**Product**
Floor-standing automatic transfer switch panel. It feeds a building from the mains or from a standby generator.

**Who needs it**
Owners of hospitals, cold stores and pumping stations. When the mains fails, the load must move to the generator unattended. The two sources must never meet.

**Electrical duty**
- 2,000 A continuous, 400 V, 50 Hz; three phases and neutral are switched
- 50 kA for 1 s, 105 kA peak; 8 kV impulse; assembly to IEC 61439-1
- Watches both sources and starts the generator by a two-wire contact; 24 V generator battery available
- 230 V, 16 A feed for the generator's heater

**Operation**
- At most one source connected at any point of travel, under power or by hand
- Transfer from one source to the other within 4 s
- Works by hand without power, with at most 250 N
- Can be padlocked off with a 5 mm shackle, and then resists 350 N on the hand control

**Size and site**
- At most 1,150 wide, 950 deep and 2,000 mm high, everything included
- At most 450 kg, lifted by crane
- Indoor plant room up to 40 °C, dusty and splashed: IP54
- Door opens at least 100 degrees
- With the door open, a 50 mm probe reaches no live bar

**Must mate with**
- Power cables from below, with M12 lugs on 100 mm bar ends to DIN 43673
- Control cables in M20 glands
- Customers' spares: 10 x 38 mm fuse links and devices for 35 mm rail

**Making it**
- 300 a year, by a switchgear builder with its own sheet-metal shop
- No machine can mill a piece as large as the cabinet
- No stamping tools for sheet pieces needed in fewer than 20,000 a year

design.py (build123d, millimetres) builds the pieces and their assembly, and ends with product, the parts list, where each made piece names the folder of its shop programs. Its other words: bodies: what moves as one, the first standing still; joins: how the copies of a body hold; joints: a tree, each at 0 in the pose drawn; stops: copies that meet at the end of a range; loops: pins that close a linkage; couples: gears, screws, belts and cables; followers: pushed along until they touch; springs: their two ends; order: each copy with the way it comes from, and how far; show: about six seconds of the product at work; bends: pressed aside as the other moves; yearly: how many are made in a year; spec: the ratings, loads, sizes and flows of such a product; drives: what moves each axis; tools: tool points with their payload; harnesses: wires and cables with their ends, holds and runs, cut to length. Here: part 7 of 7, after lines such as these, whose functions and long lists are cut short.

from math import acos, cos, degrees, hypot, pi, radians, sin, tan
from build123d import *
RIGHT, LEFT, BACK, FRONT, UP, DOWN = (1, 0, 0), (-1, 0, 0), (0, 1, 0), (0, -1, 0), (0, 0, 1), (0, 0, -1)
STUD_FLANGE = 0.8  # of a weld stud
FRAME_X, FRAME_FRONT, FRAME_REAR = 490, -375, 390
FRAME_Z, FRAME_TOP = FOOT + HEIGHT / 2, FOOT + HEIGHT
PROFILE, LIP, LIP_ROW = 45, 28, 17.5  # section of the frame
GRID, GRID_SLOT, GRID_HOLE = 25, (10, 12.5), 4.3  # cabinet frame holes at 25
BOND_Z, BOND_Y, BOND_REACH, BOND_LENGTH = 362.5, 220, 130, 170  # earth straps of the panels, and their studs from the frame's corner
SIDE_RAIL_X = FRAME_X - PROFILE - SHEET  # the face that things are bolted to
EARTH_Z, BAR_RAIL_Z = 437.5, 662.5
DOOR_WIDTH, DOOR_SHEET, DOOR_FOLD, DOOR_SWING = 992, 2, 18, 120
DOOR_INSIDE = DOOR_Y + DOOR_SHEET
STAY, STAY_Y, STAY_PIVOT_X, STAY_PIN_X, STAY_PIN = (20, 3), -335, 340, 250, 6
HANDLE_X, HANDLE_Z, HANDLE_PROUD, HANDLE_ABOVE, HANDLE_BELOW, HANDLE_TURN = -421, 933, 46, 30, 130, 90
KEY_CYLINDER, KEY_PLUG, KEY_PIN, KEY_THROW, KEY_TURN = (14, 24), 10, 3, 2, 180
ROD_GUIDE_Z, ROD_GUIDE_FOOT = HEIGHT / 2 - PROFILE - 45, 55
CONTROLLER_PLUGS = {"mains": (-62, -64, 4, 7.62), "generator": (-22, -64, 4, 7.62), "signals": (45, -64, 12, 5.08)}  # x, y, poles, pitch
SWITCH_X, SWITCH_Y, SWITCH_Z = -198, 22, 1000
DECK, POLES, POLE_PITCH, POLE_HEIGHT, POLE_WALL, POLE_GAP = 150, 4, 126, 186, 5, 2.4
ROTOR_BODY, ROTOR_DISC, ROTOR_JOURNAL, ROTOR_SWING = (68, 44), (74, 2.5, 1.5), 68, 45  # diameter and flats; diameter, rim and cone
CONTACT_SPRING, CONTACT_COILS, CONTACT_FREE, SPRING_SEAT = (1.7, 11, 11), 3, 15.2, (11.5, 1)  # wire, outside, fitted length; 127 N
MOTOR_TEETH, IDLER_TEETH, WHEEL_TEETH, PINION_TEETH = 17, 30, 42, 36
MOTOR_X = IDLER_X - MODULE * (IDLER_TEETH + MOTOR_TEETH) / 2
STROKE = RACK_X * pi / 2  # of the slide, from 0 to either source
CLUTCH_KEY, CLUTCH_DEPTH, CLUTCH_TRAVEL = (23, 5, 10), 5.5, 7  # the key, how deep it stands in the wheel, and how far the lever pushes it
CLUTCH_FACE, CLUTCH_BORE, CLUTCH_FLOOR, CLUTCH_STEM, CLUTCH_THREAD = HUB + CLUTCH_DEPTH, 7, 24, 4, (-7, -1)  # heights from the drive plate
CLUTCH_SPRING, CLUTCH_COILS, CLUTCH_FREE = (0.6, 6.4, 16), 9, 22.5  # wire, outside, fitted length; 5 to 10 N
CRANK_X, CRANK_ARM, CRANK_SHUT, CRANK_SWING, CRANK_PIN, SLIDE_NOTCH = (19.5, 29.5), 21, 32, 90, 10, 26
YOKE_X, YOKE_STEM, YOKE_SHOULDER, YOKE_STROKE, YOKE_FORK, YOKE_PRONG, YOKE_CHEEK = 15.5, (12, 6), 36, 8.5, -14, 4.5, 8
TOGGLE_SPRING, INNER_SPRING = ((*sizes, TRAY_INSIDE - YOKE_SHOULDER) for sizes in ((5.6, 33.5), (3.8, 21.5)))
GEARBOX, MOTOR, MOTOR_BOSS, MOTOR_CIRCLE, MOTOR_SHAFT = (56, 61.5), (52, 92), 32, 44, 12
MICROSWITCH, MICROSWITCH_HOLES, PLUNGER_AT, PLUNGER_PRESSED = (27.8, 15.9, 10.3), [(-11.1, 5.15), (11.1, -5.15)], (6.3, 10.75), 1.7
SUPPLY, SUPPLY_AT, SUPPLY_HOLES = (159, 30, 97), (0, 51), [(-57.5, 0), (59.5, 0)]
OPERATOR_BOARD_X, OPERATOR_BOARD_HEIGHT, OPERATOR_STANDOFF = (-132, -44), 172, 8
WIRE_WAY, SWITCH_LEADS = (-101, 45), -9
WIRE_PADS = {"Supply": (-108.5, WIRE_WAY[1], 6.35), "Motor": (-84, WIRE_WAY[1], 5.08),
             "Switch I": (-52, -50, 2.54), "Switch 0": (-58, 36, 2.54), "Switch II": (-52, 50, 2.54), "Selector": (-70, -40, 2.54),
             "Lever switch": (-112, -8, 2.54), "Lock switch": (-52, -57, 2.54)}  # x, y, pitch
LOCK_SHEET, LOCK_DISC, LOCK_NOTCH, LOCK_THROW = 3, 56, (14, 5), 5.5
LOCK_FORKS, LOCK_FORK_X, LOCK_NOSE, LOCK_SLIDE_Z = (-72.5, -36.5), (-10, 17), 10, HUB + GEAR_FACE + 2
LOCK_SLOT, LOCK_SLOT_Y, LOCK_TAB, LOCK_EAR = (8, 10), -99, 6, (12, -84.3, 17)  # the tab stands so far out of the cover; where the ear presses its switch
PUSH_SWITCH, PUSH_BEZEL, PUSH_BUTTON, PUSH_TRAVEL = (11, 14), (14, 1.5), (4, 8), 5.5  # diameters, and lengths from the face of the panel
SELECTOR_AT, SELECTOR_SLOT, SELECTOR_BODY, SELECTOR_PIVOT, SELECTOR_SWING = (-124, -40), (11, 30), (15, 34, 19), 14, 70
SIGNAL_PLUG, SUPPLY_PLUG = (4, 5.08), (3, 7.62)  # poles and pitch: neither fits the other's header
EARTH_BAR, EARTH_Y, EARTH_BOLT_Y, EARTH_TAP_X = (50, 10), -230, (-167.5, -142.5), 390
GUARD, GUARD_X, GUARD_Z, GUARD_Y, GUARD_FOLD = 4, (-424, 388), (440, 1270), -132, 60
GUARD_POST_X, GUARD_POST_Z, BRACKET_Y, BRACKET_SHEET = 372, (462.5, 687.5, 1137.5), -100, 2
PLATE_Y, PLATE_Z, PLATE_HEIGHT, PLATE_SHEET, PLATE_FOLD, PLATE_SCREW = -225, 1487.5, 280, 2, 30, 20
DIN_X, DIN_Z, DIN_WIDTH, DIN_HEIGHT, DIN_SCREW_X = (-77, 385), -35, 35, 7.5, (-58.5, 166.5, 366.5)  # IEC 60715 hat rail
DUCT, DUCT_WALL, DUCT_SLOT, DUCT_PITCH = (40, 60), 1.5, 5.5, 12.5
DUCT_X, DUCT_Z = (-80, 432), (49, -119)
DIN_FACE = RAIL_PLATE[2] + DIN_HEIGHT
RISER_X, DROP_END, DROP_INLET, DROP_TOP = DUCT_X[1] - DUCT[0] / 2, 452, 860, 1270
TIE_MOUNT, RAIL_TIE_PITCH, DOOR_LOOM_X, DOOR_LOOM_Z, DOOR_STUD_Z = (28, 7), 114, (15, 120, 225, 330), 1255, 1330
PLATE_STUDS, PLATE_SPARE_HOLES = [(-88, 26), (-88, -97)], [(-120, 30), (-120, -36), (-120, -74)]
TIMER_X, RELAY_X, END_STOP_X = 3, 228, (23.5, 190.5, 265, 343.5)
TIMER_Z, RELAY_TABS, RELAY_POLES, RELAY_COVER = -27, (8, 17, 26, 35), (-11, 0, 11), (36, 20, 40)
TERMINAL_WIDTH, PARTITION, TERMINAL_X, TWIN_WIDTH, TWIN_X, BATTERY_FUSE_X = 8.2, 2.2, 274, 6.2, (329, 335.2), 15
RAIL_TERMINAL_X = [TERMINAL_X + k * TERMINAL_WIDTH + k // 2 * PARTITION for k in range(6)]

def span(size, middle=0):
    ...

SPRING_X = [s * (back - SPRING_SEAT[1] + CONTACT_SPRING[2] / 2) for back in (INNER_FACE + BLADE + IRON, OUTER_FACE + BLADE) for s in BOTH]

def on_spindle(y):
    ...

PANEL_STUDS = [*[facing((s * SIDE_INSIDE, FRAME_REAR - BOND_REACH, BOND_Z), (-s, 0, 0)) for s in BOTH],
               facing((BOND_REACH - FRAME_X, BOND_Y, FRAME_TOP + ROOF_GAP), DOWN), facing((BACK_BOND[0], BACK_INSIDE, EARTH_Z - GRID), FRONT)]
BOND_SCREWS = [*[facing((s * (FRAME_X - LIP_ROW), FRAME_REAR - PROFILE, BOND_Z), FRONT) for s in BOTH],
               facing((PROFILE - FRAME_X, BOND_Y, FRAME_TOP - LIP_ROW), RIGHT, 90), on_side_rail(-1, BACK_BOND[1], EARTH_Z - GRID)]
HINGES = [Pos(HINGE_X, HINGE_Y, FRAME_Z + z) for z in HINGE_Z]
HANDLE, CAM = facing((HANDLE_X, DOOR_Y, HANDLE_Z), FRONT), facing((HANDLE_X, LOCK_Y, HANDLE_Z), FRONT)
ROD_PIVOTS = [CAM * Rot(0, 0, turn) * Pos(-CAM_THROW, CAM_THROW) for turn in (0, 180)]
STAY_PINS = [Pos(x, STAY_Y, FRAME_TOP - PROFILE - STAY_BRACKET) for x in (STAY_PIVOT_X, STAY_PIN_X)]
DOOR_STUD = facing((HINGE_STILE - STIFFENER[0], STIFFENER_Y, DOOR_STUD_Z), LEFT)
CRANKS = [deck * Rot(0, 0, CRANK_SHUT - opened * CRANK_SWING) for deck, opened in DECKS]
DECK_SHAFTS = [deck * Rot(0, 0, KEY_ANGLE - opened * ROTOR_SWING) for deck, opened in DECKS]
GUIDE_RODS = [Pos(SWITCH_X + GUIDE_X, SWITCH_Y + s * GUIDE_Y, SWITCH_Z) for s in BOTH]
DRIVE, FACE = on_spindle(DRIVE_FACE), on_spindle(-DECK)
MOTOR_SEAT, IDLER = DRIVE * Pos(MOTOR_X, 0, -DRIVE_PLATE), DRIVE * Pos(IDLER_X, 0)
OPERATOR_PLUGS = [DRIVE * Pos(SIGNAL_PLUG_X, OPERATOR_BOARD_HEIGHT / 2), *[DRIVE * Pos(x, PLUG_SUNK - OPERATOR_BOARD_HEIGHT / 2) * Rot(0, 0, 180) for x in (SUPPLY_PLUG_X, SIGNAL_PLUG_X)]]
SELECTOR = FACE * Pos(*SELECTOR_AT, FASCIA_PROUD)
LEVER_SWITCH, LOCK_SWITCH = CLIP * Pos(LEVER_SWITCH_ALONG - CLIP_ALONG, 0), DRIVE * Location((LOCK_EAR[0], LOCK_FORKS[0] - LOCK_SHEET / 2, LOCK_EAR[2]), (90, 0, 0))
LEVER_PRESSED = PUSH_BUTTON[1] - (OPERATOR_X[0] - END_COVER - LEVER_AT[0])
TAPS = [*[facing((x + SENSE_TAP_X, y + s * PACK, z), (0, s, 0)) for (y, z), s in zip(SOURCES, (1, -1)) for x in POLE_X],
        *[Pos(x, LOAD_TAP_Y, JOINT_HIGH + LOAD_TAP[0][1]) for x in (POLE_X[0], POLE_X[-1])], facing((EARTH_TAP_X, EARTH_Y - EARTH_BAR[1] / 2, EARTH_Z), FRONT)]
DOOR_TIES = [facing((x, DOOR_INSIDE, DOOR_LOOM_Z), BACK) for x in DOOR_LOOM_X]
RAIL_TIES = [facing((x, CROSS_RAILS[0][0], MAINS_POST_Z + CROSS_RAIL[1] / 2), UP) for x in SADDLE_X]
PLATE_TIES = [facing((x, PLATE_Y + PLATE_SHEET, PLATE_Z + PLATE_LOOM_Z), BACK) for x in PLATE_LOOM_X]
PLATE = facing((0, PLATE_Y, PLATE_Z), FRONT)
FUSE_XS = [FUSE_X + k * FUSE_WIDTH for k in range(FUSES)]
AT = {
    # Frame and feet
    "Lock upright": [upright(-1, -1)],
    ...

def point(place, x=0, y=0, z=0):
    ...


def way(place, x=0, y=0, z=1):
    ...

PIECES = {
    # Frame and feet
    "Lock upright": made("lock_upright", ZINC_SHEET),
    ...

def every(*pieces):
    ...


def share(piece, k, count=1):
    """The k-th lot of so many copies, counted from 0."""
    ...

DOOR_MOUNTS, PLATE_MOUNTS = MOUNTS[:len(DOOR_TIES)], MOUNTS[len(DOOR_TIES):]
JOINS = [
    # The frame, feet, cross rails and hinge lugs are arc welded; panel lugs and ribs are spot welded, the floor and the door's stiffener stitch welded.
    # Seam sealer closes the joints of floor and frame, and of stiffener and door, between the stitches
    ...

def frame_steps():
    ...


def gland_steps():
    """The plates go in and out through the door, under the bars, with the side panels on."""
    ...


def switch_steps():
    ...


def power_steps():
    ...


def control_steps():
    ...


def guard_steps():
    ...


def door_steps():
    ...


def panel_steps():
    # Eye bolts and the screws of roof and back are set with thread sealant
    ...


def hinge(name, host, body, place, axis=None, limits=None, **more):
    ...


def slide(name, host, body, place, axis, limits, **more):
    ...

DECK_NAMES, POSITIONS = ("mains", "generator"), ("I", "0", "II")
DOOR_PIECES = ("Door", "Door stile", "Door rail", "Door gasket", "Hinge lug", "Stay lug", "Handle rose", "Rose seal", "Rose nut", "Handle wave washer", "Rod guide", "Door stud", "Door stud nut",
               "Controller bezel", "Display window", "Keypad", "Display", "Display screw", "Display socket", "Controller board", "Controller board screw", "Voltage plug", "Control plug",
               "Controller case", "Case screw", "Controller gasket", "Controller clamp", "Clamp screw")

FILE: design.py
BODIES = {
    "cabinet": ["Frame corner-1"],
    "door": [*every(*DOOR_PIECES), *DOOR_MOUNTS, "Stay screw-1", "Warning label-1"],
    "stay": every("Door stay"),
    "handle": every("Door handle", "Handle spindle", "Handle pin", "Handle stop pin", "Key cylinder", "Handle seal", "Latch cam", "Cam set screw", "Rod screw"),
    "key plug": every("Key plug"),
    "lock bolt": every("Lock bolt"),
    "upper rod": every("Upper lock rod"),
    "lower rod": every("Lower lock rod"),
    "spindle": every("Spindle", "Spindle circlip", "Rack pinion", "Hub pin", "Position cam", "Spindle wheel", "Clutch spring", "Lock disc", "Lever socket", "Socket set screw", "Position dial"),
    "clutch": every("Clutch key", "Clutch plunger"),
    "idler": every("Idler gear", "Idler bush"),
    "motor shaft": every("Motor shaft", "Motor pinion", "Pinion set screw"),
    "slide": every("Interlock slide", "Slide rack", "Rack screw", "Rack dowel"),
    "selector": every("Selector paddle"),
    "padlock slide": every("Padlock slide"),
    "lever plunger": ["Safety switch plunger-1"],
    "lock plunger": ["Safety switch plunger-2"],
    **{f"plunger {name}": share("Cam switch plunger", k) for k, name in enumerate(POSITIONS)},
}
JOINTS = [
    hinge("door", "cabinet", "door", HINGES[0], UP, (0, DOOR_SWING), after={"handle": HANDLE_TURN}, holds_by="hand"),
    hinge("stay", "door", "stay", STAY_PINS[0] * Pos(0, 0, -STAY[1] / 2)),
    hinge("handle", "door", "handle", HANDLE, FRONT, (0, HANDLE_TURN), holds_by=["Handle wave washer-1", "Latch cam-1"]),
    hinge("key", "handle", "key plug", AT["Key plug"][0], FRONT, (0, KEY_TURN), holds_by=["Key cylinder-1", "Key plug-1"]),
    slide("lock bolt", "handle", "lock bolt", AT["Lock bolt"][0], DOWN, (0, 2 * KEY_THROW)),
    hinge("upper rod", "handle", "upper rod", ROD_PIVOTS[0]),
    hinge("lower rod", "handle", "lower rod", ROD_PIVOTS[1]),
    hinge("transfer", "cabinet", "spindle", on_spindle(0), BACK, (0, 180)),
    slide("clutch", "spindle", "clutch", AT["Clutch spring"][0], BACK, (0, CLUTCH_TRAVEL)),
    hinge("idler", "cabinet", "idler", IDLER, BACK),
    hinge("motor", "cabinet", "motor shaft", MOTOR_SEAT, BACK),
    slide("interlock", "cabinet", "slide", GUIDE_RODS[0], DOWN, (0, 2 * STROKE)),
    hinge("selector", "cabinet", "selector", SELECTOR * Pos(0, 0, -SELECTOR_PIVOT), RIGHT, (0, SELECTOR_SWING), holds_by=["Selector body-1", "Selector paddle-1"]),
    slide("lock-out", "cabinet", "padlock slide", DRIVE * Pos(0, sum(LOCK_FORKS) / 2, LOCK_SLIDE_Z), UP, (0, LOCK_THROW), after={"transfer": 90}, holds_by="hand"),
    slide("lever switch", "cabinet", "lever plunger", LEVER_SWITCH, RIGHT, (-LEVER_PRESSED, PUSH_TRAVEL - LEVER_PRESSED)),
    slide("lock switch", "cabinet", "lock plunger", LOCK_SWITCH, UP, (0, PUSH_TRAVEL)),
    *[slide(f"switch {name}", "cabinet", f"plunger {name}", place * Pos(*PLUNGER_AT, MICROSWITCH[2] / 2), way(place, 0, -1, 0), span(2.2, 1.1 - PLUNGER_PRESSED * (name == "I")))
      for name, place in zip(POSITIONS, AT["Cam switch plunger"])],
]
LOOPS = [{"between": [rod, "door"], "type": "slot", "at": [*point(pivot)[:2], FRAME_Z + s * ROD_GUIDE_Z], "axis": BACK, "along": UP} for rod, pivot, s in zip(("upper rod", "lower rod"), ROD_PIVOTS, (1, -1))]
LOOPS += [{"between": ["lock bolt", "key plug"], "type": "slot", "at": point(AT["Lock bolt"][0], y=KEY_THROW, z=KEY_PIN / 2), "axis": BACK, "along": RIGHT},
          {"between": ["stay", "cabinet"], "type": "slot", "at": point(STAY_PINS[1], z=-STAY[1] / 2), "axis": UP, "along": RIGHT}]
FOLLOWERS = [{"joint": f"switch {name}", "between": [f"Cam switch plunger-{k + 1}", "Position cam-1"], "toward": -1} for k, name in enumerate(POSITIONS)]
FOLLOWERS += [{"joint": "lever switch", "between": ["Safety switch plunger-1", "Hand lever-1"], "toward": -1},
              {"joint": "lock switch", "between": ["Safety switch plunger-2", "Padlock slide-1"], "toward": -1}]
SPRINGS = [{"copy": copy, **{end: [f"{DECK_NAMES[k // (len(SPRING_X) * POLES)]} rotors", point(place, z=z)] for end, z in (("from", 0), ("to", CONTACT_SPRING[2]))}}
           for k, (copy, place) in enumerate(zip(every("Contact spring"), AT["Contact spring"]))]
SPRINGS += [{"copy": "Clutch spring-1", "from": ["spindle", point(DRIVE, z=CLUTCH_FLOOR)], "to": ["clutch", point(DRIVE, z=CLUTCH_FLOOR + CLUTCH_SPRING[2])]}]

for n, source in enumerate(DECK_NAMES):
    turning, coil = (LEFT, RIGHT)[n], AT["Toggle spring"][n]
    BODIES |= {
        f"{source} crank": share("Crank", n) + share("Crank pin", n) + share("Toggle pin", n) + share("Toggle roller", n) + share("Roller bush", n),
        f"{source} rotors": [copy for piece in ("Deck shaft", "Drive key", "Drive bar", "Drive pin", "Rotor", "Rotor coupler", "Blade", "Blade iron", "Contact spring") for copy in share(piece, n, len(AT[piece]) // 2)],
        f"{source} yoke": share("Toggle yoke", n),
    }
    JOINTS += [
        hinge(f"{source} crank", "cabinet", f"{source} crank", CRANKS[n], turning, (0, CRANK_SWING), holds_by=[f"Toggle yoke-{n + 1}", f"Toggle roller-{n + 1}"]),
        hinge(f"{source} contacts", "cabinet", f"{source} rotors", DECK_SHAFTS[n], turning, span(ROTOR_SWING + 0.8, ROTOR_SWING / 2)),
        slide(f"{source} toggle", "cabinet", f"{source} yoke", coil, way(coil), (0, YOKE_STROKE)),
    ]
    FOLLOWERS += [{"joint": f"{source} crank", "between": [f"Crank pin-{n + 1}", "Interlock slide-1"], "pushed": True},
                  {"joint": f"{source} contacts", "between": [f"Drive key-{n + 1}", f"Crank-{n + 1}"], "pushed": True},
                  {"joint": f"{source} toggle", "between": [f"Toggle yoke-{n + 1}", f"Toggle roller-{n + 1}"], "toward": -1}]
    SPRINGS += [{"copy": f"{spring}-{n + 1}", "from": [f"{source} yoke", point(coil)], "to": ["cabinet", point(coil, z=TOGGLE_SPRING[2])]} for spring in ("Toggle spring", "Inner toggle spring")]


# Wiring. The poles are N, L1, L2, L3 from the left.
# Mains and generator, 400 V, 0.1 A a phase: from taps on the bars through fuses 1 to 3 and 4 to 6 to the controller's voltage plugs.
#   There varistors lead surges to earth, and L1 and N of each source feed an isolated supply: the controller runs on either, or on the battery.
# Motor operator, 230 V, 1.2 A: the supply relay takes L1 and N from the generator while it runs, else from the mains; fuse 7 feeds the
#   operator's supply plug. Its own supply gives the motor 24 V, 4.7 A. Selector, lever switch and lock switch lie in series with its relays' coils.
#   Four wires carry the controller's impulses for I, 0 and II. Between these the operator reports on the same wires where it stands, and whether
#   it is free to run; an order that isn't confirmed in 5 s raises the alarm, and the generator is stopped only when I is reported.
#   The plug on top of the operator signals I, 0 and II, in manual too; it is left free for the installer.
# Generator's heater and charger, 230 V, 16 A: from the load bars through fuses 8 and 9 to terminals 5 and 6.
# Generator's battery, 24 V, 0.3 A: from terminals 1 and 4, by the fuse terminal, to the controller and the start relay's coil.
# The start relay's contact and the controller's alarm contact, which also closes when it is dead, end on the two-level terminals. The lower clamps are the installer's.
# Earth: from the earth bar to the operator and to the control plate, and from its studs on to the door, the controller and terminal 3.
#   The bar is bolted to the galvanised frame, and a strap bonds each coated panel to that.
# Up to their fuses the taps are short-circuit-proof wire with reinforced insulation, under 3 m long (IEC 61439-1, 8.6.4).
# Fuse links gG: 8 A in fuses 1 and 4, 4 A in 7, 16 A in 8 and 9, 2 A in the others. Two wires on one clamp or tab share a twin ferrule or one crimp.

PHASES = ("N", "L1", "L2", "L3")
DUCT_Y, UPPER_Z, LOWER_Z = PLATE_Y - DUCT[1] / 2, PLATE_Z + DUCT_Z[0], PLATE_Z + DUCT_Z[1]
BREAKOUT_X = (125, 275, 370)
LOOM_HEIGHT, WIRE_HEIGHT = TIE_MOUNT[1] + 7, TIE_MOUNT[1] + 3.5
LOOM_Y, DROP_Y, CROSSING_Z = DOOR_INSIDE + LOOM_HEIGHT, BRACKET_Y - 17, DROP_TOP + 25
RAIL_LOOM, PLATE_LOOM = point(RAIL_TIES[0], z=LOOM_HEIGHT)[1:], point(PLATE_TIES[0], z=WIRE_HEIGHT)[1:]
ENDS, HOLDS, RUNS = {}, {}, []


def wire_end(name, copy, by, at, out, **more):
    ENDS[name] = {"on": copy, "by": by, "at": list(at), "out": list(out), **more}


def wire_hold(name, at, along, **more):
    HOLDS[name] = {"at": list(at), "along": list(along), **more}


def laid(start, end, *points, length=0, duct=None, **more):
    """A run hangs free if it has a length, and is otherwise dressed by hand along its points."""
    return {"via": [start, length, *[list(p) for p in points], end], "dressed": not length, **({"in": duct} if duct else {}), **more}


def wire_run(*via, **more):
    RUNS.append(laid(*via, **more))


def tie_along(name, places, mounts, height=LOOM_HEIGHT, **more):
    """A loom tied to a row of mounts."""
    for k, (place, mount) in enumerate(zip(places, mounts)):
        wire_hold(f"{name} {k}", point(place, z=height), RIGHT, tie=mount, **more)
        if k:
            wire_run(f"{name} {k - 1}", f"{name} {k}")


def rail_end(copy, x, *clamps, by="ferrule"):
    """Clamps of a rail device, each by its height and depth, and the way from them through the nearest slot to the middle of the duct."""
    side, middle = (1, UPPER_Z) if clamps[0][0] > 0 else (-1, LOWER_Z)
    pins = [[x, PLATE_Y - DIN_FACE - depth, PLATE_Z + DIN_Z + height] for height, depth in clamps]
    y, slot = (pins[0][1] + pins[-1][1]) / 2, sum(DUCT_X) / 2 + DUCT_PITCH * round((x - sum(DUCT_X) / 2) / DUCT_PITCH)
    end = {"on": copy, "by": by, "at": [x, y, pins[0][2]], "out": [0, 0, side], "row": RIGHT, "pins": {str(k): pin for k, pin in enumerate(pins, 1)}}
    return end, (slot, y, middle - side * (DUCT[0] / 2 + 2)), (slot, y, middle)


def rail_wire(name, *device, **more):
    """From a rail device to the next breakout of the loom."""
    ENDS[name], slot, inside = rail_end(*device, **more)
    breakout = next(k for k, at in enumerate(BREAKOUT_X) if at > slot[0] + 24)
    wire_run(name, f"{'upper' if inside[2] == UPPER_Z else 'lower'} {breakout}", slot, inside)


def link(name, start, end, lane, *wires):
    """Wires from one rail device to another. They lie in the upper duct in front of the loom, so far above its middle."""
    (first, entry, _), (last, outlet, _) = rail_end(*start), rail_end(*end)
    along = [(x, DUCT_Y - DUCT[1] / 3, UPPER_Z + lane) for x in (entry[0], outlet[0])]
    return {"name": name, "after": "Drop duct-1", "ends": {"from": first, "to": last}, "runs": [laid("from", "to", entry, *along, outlet, duct="Upper duct-1")],
            "wires": [[net, f"from.{k}", f"to.{k}", *wire] for k, (net, *wire) in enumerate(wires, 1)]}


FUSE_IN, FUSE_OUT, TERMINAL_CLAMP, TWIN_CLAMPS = (-39, 22), (39, 22), (22, 18), [(32, 16), (16, 42)]
HOLDERS, TERMINALS, TWINS = (dict(enumerate(zip(every(piece), xs), 1)) for piece, xs in (("Fuse holder", FUSE_XS), ("Rail terminal", RAIL_TERMINAL_X), ("Twin terminal", TWIN_X)))
for n, holder in HOLDERS.items():
    rail_wire(f"F{n} in", *holder, FUSE_IN)
for n in range(1, 8):
    rail_wire(f"F{n} out", *HOLDERS[n], FUSE_OUT)
for n in (3, 4):
    rail_wire(f"X{n}", *TERMINALS[n], TERMINAL_CLAMP)
rail_wire("battery fuse", "Fuse terminal-1", BATTERY_FUSE_X, (-16, 42))
rail_wire("alarm", *TWINS[2], *TWIN_CLAMPS)
rail_wire("K2 coil", "Start relay socket-1", TIMER_X, (-38, 15), (-38, 7))
for pole, x in zip("LN", RELAY_POLES[::2]):
    coil_tab, *contact_tabs = [(-RELAY_COVER[1] - 12, depth) for depth in RELAY_TABS]  # contacts 1 to 3: common, generator, mains
    rail_wire(f"K1 {pole} coil", "Supply relay-1", RELAY_X + x, coil_tab, by="spade 4.8")
    rail_wire(f"K1 {pole}", "Supply relay-1", RELAY_X + x, *contact_tabs, by="spade 4.8")

wire_hold("corner", (RISER_X, DUCT_Y, LOWER_Z - 35), DOWN)
for n, (level, z, side) in enumerate((("upper", UPPER_Z, 1), ("lower", LOWER_Z, -1))):
    stud, channel = point(PLATE, *PLATE_STUDS[n]), f"{level.capitalize()} duct-1"
    breakouts = sorted({run["via"][-1] for run in RUNS if run["via"][-1].startswith(level)})
    for name in breakouts:
        wire_hold(name, (BREAKOUT_X[int(name[-1])], DUCT_Y, z), RIGHT)
    for pair in zip(breakouts, breakouts[1:]):
        wire_run(*pair, duct=channel)
    wire_end(f"{level} stud", f"Plate stud-{n + 1}", "ring M6", stud, (0, 0, side), row=FRONT)
    wire_run(f"{level} stud", breakouts[0], (stud[0], PLATE_Y - 4, z + 10 * side), (stud[0] + 70, DUCT_Y, z), duct=channel)
    wire_run(breakouts[-1], "corner", (RISER_X, DUCT_Y, z))

# From the load bars along the back of the control plate, and from its corner back to the top of the drop duct
wire_hold("crossing", (RISER_X, PLATE_Y + 15, CROSSING_Z), BACK)
wire_run("corner", "crossing", (RISER_X, DUCT_Y, CROSSING_Z))
tie_along("plate", PLATE_TIES, PLATE_MOUNTS, WIRE_HEIGHT)
for k, (name, tie) in enumerate((("load N", "plate 0"), ("load L3", "plate 2"))):
    x, y, z = point(TAPS[2 * POLES + k])
    wire_end(name, f"Tap screw-{2 * POLES + k + 1}", "ring M6", (x, y, z), BACK, row=UP)
    wire_run(name, tie, (x, y + 40, z + 3), (x, y + 40, z + 30), (x, *PLATE_LOOM))
wire_run("plate 2", "crossing", (RISER_X, *PLATE_LOOM), (RISER_X, PLATE_Y + 60, PLATE_LOOM[1]), (RISER_X, PLATE_Y + 60, CROSSING_Z))

# Down the drop duct to the earth bar, and along the front cross rail to the bars and the operator
wire_hold("drop", (RISER_X, DROP_Y, DROP_INLET + 50), DOWN)
wire_run("crossing", "drop", (RISER_X, DROP_Y, CROSSING_Z), duct="Drop duct-1")
wire_end("earth", f"Tap screw-{len(TAPS)}", "ring M6", point(TAPS[-1]), DOWN, row=FRONT)
wire_run("earth", "drop", (EARTH_TAP_X, EARTH_Y - 8, EARTH_Z - 45), *[(SIDE_RAIL_X - 10, y, EARTH_Z - 45) for y in (GUARD_Y - 50, DROP_Y)], (RISER_X, DROP_Y, EARTH_Z - 20), duct="Drop duct-1")
tie_along("rail", RAIL_TIES, every("Tie saddle"))
wire_run(f"rail {POLES + 1}", "drop", (RISER_X, *RAIL_LOOM), (RISER_X, DROP_Y, DROP_INLET + 18), cover="spiral")
for k, tap in enumerate(TAPS[:2 * POLES]):
    name = f"{DECK_NAMES[k // POLES]} {PHASES[k % POLES]}"
    wire_end(name, f"Tap screw-{k + 1}", "ring M6", point(tap), UP, row=way(tap))
    wire_run(name, f"rail {k % POLES + 2}", point(tap, y=26, z=3), (*point(tap, z=14)[:2], RAIL_LOOM[1]), (point(tap)[0], *RAIL_LOOM))
wire_hold("operator", (SWITCH_X - 55, -65, 795), (0.2, 0.7, -0.7))
for name, piece, (poles, pitch), length in (("operator supply", "Supply plug", SUPPLY_PLUG, 128), ("operator orders", "Operator plug", SIGNAL_PLUG, 120)):
    plug = AT[piece][-1]
    wire_end(name, every(piece)[-1], "ferrule", point(plug, y=15, z=6), DOWN, row=RIGHT,
             pins={str(k + 1): point(plug, ((poles - 1) / 2 - k) * pitch, 15, 6) for k in range(poles)})
    wire_run(name, "operator", length=length)
wire_run("operator", "rail 0", (SWITCH_X - 40, RAIL_LOOM[0] - 20, RAIL_LOOM[1]), cover="spiral")

# From the plate's corner to the hinge upright, in a hanging loop past the hinges, and along the door to the controller
ON_DOOR, UPRIGHT_TIE = {"after": "@door"}, (FRAME_X - PROFILE - 9, FRAME_FRONT + LIP - 2)
for n, (name, (_, _, poles, pitch)) in enumerate(CONTROLLER_PLUGS.items()):
    plug = (AT["Voltage plug"] + AT["Control plug"])[n]
    wire_end(f"{name} plug", every("Voltage plug", "Control plug")[n], "ferrule", point(plug, y=-7, z=28), DOWN, row=RIGHT,
             pins={str(k + 1): point(plug, ((poles - 1) / 2 - k) * pitch, -7, 28) for k in range(poles)}, keyed=("coding peg on pole 1", "coding peg on pole 4", "12 poles")[n], **ON_DOOR)
    wire_run(f"{name} plug", f"door {n // 2}", length=(130, 100, 128)[n])
tie_along("door", DOOR_TIES, DOOR_MOUNTS, **ON_DOOR)
wire_end("door stud", "Door stud-1", "ring M6", point(DOOR_STUD, z=STUD_FLANGE), DOWN, row=LEFT, **ON_DOOR)
wire_run("door stud", "door 3", point(DOOR_STUD, y=-40, z=4), *[(DOOR_LOOM_X[3] - 40, LOOM_Y, z) for z in (DOOR_STUD_Z - 40, DOOR_LOOM_Z)])
wire_hold("side", (*UPRIGHT_TIE, FRAME_Z + 15 * GRID), DOWN, tie="Hinge upright-1")  # through a slot and round the edge of the lip
wire_run("corner", "side", (RISER_X, DUCT_Y, CROSSING_Z + 12), (*UPRIGHT_TIE, CROSSING_Z + 12), cover="spiral")
wire_run("side", "door 3", (425, -345, 1185), (385, -345, 1195), (375, -370, 1250), length=310, cover="spiral")

WIRE, HEATER_WIRE = "1 mm2 {} flex 600 V", "4 mm2 {} 600 V"
TAP_WIRE, LOAD_TAP_WIRE = "1.5 mm2 {} double-insulated 1800 V", "4 mm2 {} double-insulated 1800 V"
BLACK, BLUE = WIRE.format("black"), WIRE.format("blue")

WIRES = [
    ["PE", "earth.1", "lower stud.1", "6 mm2 green-yellow"], ["PE", "lower stud.1", "door stud.1", "2.5 mm2 green-yellow flex"],
    ["PE", "upper stud.1", "X3.1", "4 mm2 green-yellow"], ["PE", "upper stud.1", "signals plug.1", "1.5 mm2 green-yellow flex"],
    ["PE", "earth.1", "operator supply.1", "1.5 mm2 green-yellow"],
    ["operator L", "K1 L.1", "F7 in.1", BLACK, 1.2], ["operator L fused", "F7 out.1", "operator supply.3", BLACK, 1.2], ["operator N", "K1 N.1", "operator supply.2", BLUE, 1.2],
    ["generator L1 fused", "K1 L.2", "K1 L coil.1", BLACK, 0.1], ["generator N", "K1 N.2", "K1 N coil.1", BLUE, 0.1],
    ["load L3", "load L3.1", "F8 in.1", LOAD_TAP_WIRE.format("black"), 16], ["load N", "load N.1", "F9 in.1", LOAD_TAP_WIRE.format("blue"), 16],
    ["+24V", "battery fuse.1", "signals plug.2", BLACK, 0.3], ["0V", "X4.1", "signals plug.3", BLACK, 0.3],
    ["start order", "signals plug.4", "K2 coil.1", BLACK, 0.1], ["0V", "X4.1", "K2 coil.2", BLACK, 0.1],
    ["alarm a", "signals plug.6", "alarm.1", BLACK, 1], ["alarm b", "signals plug.7", "alarm.2", BLACK, 1],
    *[[f"order {name}", f"signals plug.{k + 9}", f"operator orders.{k + 1}", BLACK, 0.1] for k, name in enumerate(("common", *POSITIONS))],
]
for n, source in enumerate(DECK_NAMES):
    WIRES += [[f"{source} N", f"{source} N.1", f"K1 N.{3 - n}", TAP_WIRE.format("blue"), 1.3], [f"{source} N", ("K1 N.3", "K1 N coil.1")[n], f"{source} plug.4", BLUE, 0.1],
              [f"{source} L1 fused", f"F{3 * n + 1} out.1", f"K1 L.{3 - n}", BLACK, 1.2]]
    for k in (1, 2, 3):
        WIRES += [[f"{source} L{k}", f"{source} L{k}.1", f"F{3 * n + k} in.1", TAP_WIRE.format("black"), 1.3],
                  [f"{source} L{k} fused", f"F{3 * n + k} out.1", f"{source} plug.{k}", BLACK, 0.1]]
LINKS = [
    link("Heater line", (*HOLDERS[8], FUSE_OUT), (*TERMINALS[5], TERMINAL_CLAMP), 0, ("heater L", HEATER_WIRE.format("black"), 16)),
    link("Heater neutral", (*HOLDERS[9], FUSE_OUT), (*TERMINALS[6], TERMINAL_CLAMP), -5, ("heater N", HEATER_WIRE.format("blue"), 16)),
    link("Battery", (*TERMINALS[1], TERMINAL_CLAMP), ("Fuse terminal-1", BATTERY_FUSE_X, TWIN_CLAMPS[1]), 5, ("battery", BLACK, 0.3)),
    link("Start contact", ("Start relay socket-1", TIMER_X, (38, 15), (28, 31)), (*TWINS[1], *TWIN_CLAMPS), 10, ("start a", BLACK, 2), ("start b", BLACK, 2)),
]


def operator_lead(name, far_end, wires, *points, length=0, out=FRONT, fitted="@operator board"):
    """Wires soldered into the operator's board before it goes in. Points are given from the face of the drive plate."""
    pads = {"board": "Operator board-1", "ref": f"J{len(OPERATOR_PLUGS) + list(WIRE_PADS).index(name) + 1}", "out": out}
    return {"name": name, "after": "Operator plug-1", "ends": {"board": pads, "unit": {**far_end, "after": fitted}},
            "runs": [laid("board", "unit", *[point(DRIVE, *p) for p in points], length=length)],
            "wires": [[net, f"board.{k}", f"unit.{k}", *wire] for k, (net, *wire) in enumerate(wires, 1)]}


def cam_lead(k, *points):
    name, switch, high = f"Switch {POSITIONS[k]}", AT["Cam switch"][k], OPERATOR_STANDOFF + 16
    end = {"on": f"Cam switch-{k + 1}", "by": "lead", "at": point(switch, SWITCH_LEADS, -MICROSWITCH[1] / 2 - 1, MICROSWITCH[2] / 2), "out": way(switch, 0, -1, 0)}
    wires = [("logic", "AWG24 black", 0.1), (f"limit {POSITIONS[k]}", "AWG24 grey", 0.1)]
    return operator_lead(name, end, wires, (*WIRE_PADS[name][:2], high), (*points[0], high), *[(*p, MICROSWITCH[2] / 2) for p in points])


def earth_strap(k, panel):
    """A loop from the frame to a panel's stud, long enough to be undone while the panel is held off."""
    ends = {name: {"on": f"{piece}-{k + 1}", "by": "ring M6", "at": point(place, z=seat), "out": way(place, 0, -1, 0), "row": way(place)}
            for name, piece, place, seat in (("frame", "Earth strap screw", BOND_SCREWS[k], 0), ("panel", "Panel stud", PANEL_STUDS[k], STUD_FLANGE))}
    bight = [point(place, y=-BOND_LENGTH / 3, z=12) for place in (BOND_SCREWS[k], PANEL_STUDS[k])]
    return {"name": f"Earth of {panel}", "after": f"@{panel}", "ends": ends, "runs": [laid("frame", "panel", *bight, length=BOND_LENGTH)],
            "wires": [["PE", "frame.1", "panel.1", "4 mm2 green-yellow flex"]]}


MOTOR_TABS = [point(MOTOR_SEAT, s * 0.33 * MOTOR[0], 0, -GEARBOX[1] - MOTOR[1] - 1) for s in (-1, 0, 1)]
HARNESSES = [
    {"name": "Control", "after": "Drop duct-1", "ends": ENDS, "holds": HOLDS, "runs": RUNS, "wires": WIRES},
    *LINKS,
    *[earth_strap(k, panel) for k, panel in enumerate(("side 1", "side 2", "roof", "back"))],
    operator_lead("Supply", {"on": "Motor supply-1", "by": "ferrule", "at": point(AT["Motor supply"][0], -SUPPLY[0] / 2, -4, -54), "out": FRONT, "row": RIGHT, "pitch": 9.5},
                  [("L", "0.75 mm2 black", 1.2), ("N", "0.75 mm2 blue", 1.2), ("PE", "0.75 mm2 green-yellow"), ("0V", "0.75 mm2 white", 4.7), ("+24V", "0.75 mm2 red", 4.7)], out=BACK),
    operator_lead("Motor", {"on": "Motor case-1", "by": "spade 4.8", "at": MOTOR_TABS[1], "out": BACK, "row": RIGHT, "pins": {"1": MOTOR_TABS[0], "2": MOTOR_TABS[2]}},
                  [("motor a", "0.75 mm2 red", 4.7), ("motor b", "0.75 mm2 black", 4.7)],
                  (*WIRE_PADS["Motor"][:2], -10), (-92, 35, -22), (-116, 30, -42), (-124, 20, -60), (-124, 20, -212), (MOTOR_X, 0, -212), out=BACK),
    cam_lead(0, (-34, -50), (-15.3, -50)),
    cam_lead(1, (-36, 36), (-41, 26), (-41, 15.3)),
    cam_lead(2, (-34, 50), (15.3, 50)),
    operator_lead("Selector", {"on": "Selector body-1", "by": "lead", "at": point(SELECTOR, SELECTOR_BODY[0] / 2, -8, -12), "out": RIGHT},
                  [("logic", "AWG24 red", 0.1), ("selected", "AWG24 black", 0.1)], (-66, -60, 27), (-85, -78, 27), (-100, -58, 25), length=100, fitted="@operator case"),
    operator_lead("Lever switch", {"on": "Safety switch-1", "by": "lead", "at": point(LEVER_SWITCH, y=PUSH_SWITCH[0] / 2, z=-10), "out": way(LEVER_SWITCH, 0, 1, 0)},
                  [("selected", "AWG24 red", 0.1), ("stowed", "AWG24 black", 0.1)], (-115, 5, 26), (-128, 14, 25), (-138, 0, 20), length=90, fitted="@end cover"),
    operator_lead("Lock switch", {"on": "Safety switch-2", "by": "lead", "at": point(LOCK_SWITCH, z=-PUSH_SWITCH[1]), "out": UP},
                  [("stowed", "AWG24 red", 0.1), ("automatic", "AWG24 black", 0.1)], (*WIRE_PADS["Lock switch"][:2], 24), (-28, -57, 24), (-8, -46, LOCK_EAR[2]), (LOCK_EAR[0], -46, LOCK_EAR[2])),
]

product = {
    "name": "Automatic transfer switch panel, 2,000 A",
    "yearly": 300,
    "pieces": PIECES,
    "bodies": BODIES,
    "joins": JOINS,
    "joints": JOINTS,
    "stops": [
        {"joint": "door", "at": DOOR_SWING, "between": ["Door stay-1", "Stay screw-2"]},
        *[{"joint": "handle", "at": at, "between": ["Handle stop pin-1", "Handle rose-1"]} for at in (0, HANDLE_TURN)],
        *[{"joint": "transfer", "at": at, "between": ["Slide rack-1", "Mechanism tray-1"]} for at in (0, 180)],
        *[{"joint": "clutch", "at": at, "between": ["Clutch key-1", stop]} for at, stop in ((0, "Spindle wheel-1"), (CLUTCH_TRAVEL, "Spindle-1"))],
        *[{"joint": "lock-out", "at": at, "between": ["Padlock slide-1", "Padlock guide-1"]} for at in (0, LOCK_THROW)],
        *[{"joint": f"{source} crank", "at": at, "between": [f"Toggle roller-{n + 1}", f"Toggle yoke-{n + 1}"]} for n, source in enumerate(DECK_NAMES) for at in (0, CRANK_SWING)],
    ],
    "loops": LOOPS,
    "couples": [
        {"follows": "idler", "drive": "transfer", "ratio": -WHEEL_TEETH / IDLER_TEETH, "between": ["Idler gear-1", "Spindle wheel-1"]},
        {"follows": "motor", "drive": "idler", "ratio": -IDLER_TEETH / MOTOR_TEETH, "between": ["Motor pinion-1", "Idler gear-1"]},
        {"follows": "interlock", "drive": "transfer", "ratio": STROKE / 90, "between": ["Slide rack-1", "Rack pinion-1"]},
    ],
    "followers": FOLLOWERS,
    "bends": [[buffer, f"Rotor-{k // 2 + 1}"] for k, buffer in enumerate(every("Rotor buffer"))],
    "springs": SPRINGS,
    "harnesses": HARNESSES,
    # 30 N m and 22 rpm through 42:17 at 90%; the operator's board limits the motor to 5.3 A, which sets the peak.
    # Toggle and friction ask for 55 N m, or 208 N on the hand lever, 45 from its tip; the contacts are moved by the spring alone.
    "drives": [{"joint": "transfer", "by": ["Motor gearbox-1", "Motor shaft-1"], "rated": 66, "peak": 75, "speed": 53, "brake": False}],
    "order": [*frame_steps(), *switch_steps(), *power_steps(), *control_steps(), *gland_steps(), *guard_steps(), *door_steps(), *panel_steps()],
    "show": [
        {"move": {"handle": HANDLE_TURN}, "seconds": 0.6},
        {"move": {"door": 115}, "seconds": 1.4},
        {"move": {"transfer": 180}, "seconds": 3.5, "steady": True},
        {"move": {"selector": SELECTOR_SWING}, "seconds": 0.4},
    ],
    "spec": {
        "size": [1040, 850, 1760], "grams": 330000,
        "volts": 400, "amps": 2000, "hz": 50, "ka": 50, "bil_kv": 8, "watts_lost": 450, "cooling": "AN", "ip": "IP54",
        "mates": [["DIN rail-1", "DIN rail"], ["Fuse holder-1", "DIN foot"], ["Floor-1", "gland hole M20"],
                  *[[bar, "bar end 100"] for bar in ("Mains bar-1", "Generator bar-1", "Outer load bar-1", "Terminal-1")]],
        "swap": {"pull": UP, "grip": "Eye bolt-1", "release": "bolts of the cable lugs and floor anchors", "live": False, "tools": True},
        "work": [{"drive": "transfer", "by": "motor", "out": f"{source} contacts", "travel": ROTOR_SWING - 1, "newtons": 16000, "rated": 66000} for source in DECK_NAMES],
        # Lifted by two eyes; a peak of 105 kA pushes the bars apart with 17.5 kN a metre, and a brace takes that from up to 0.39 m of a bar.
        "loads": [{"on": "Eye bolt-1", "newtons": 1900, "way": UP}, {"on": "Post insulator-10", "newtons": 4400, "way": RIGHT}, {"on": "Bar brace-4", "newtons": 6800, "way": RIGHT},
                  {"joint": "transfer", "newton_metres": 75}],
    },
}
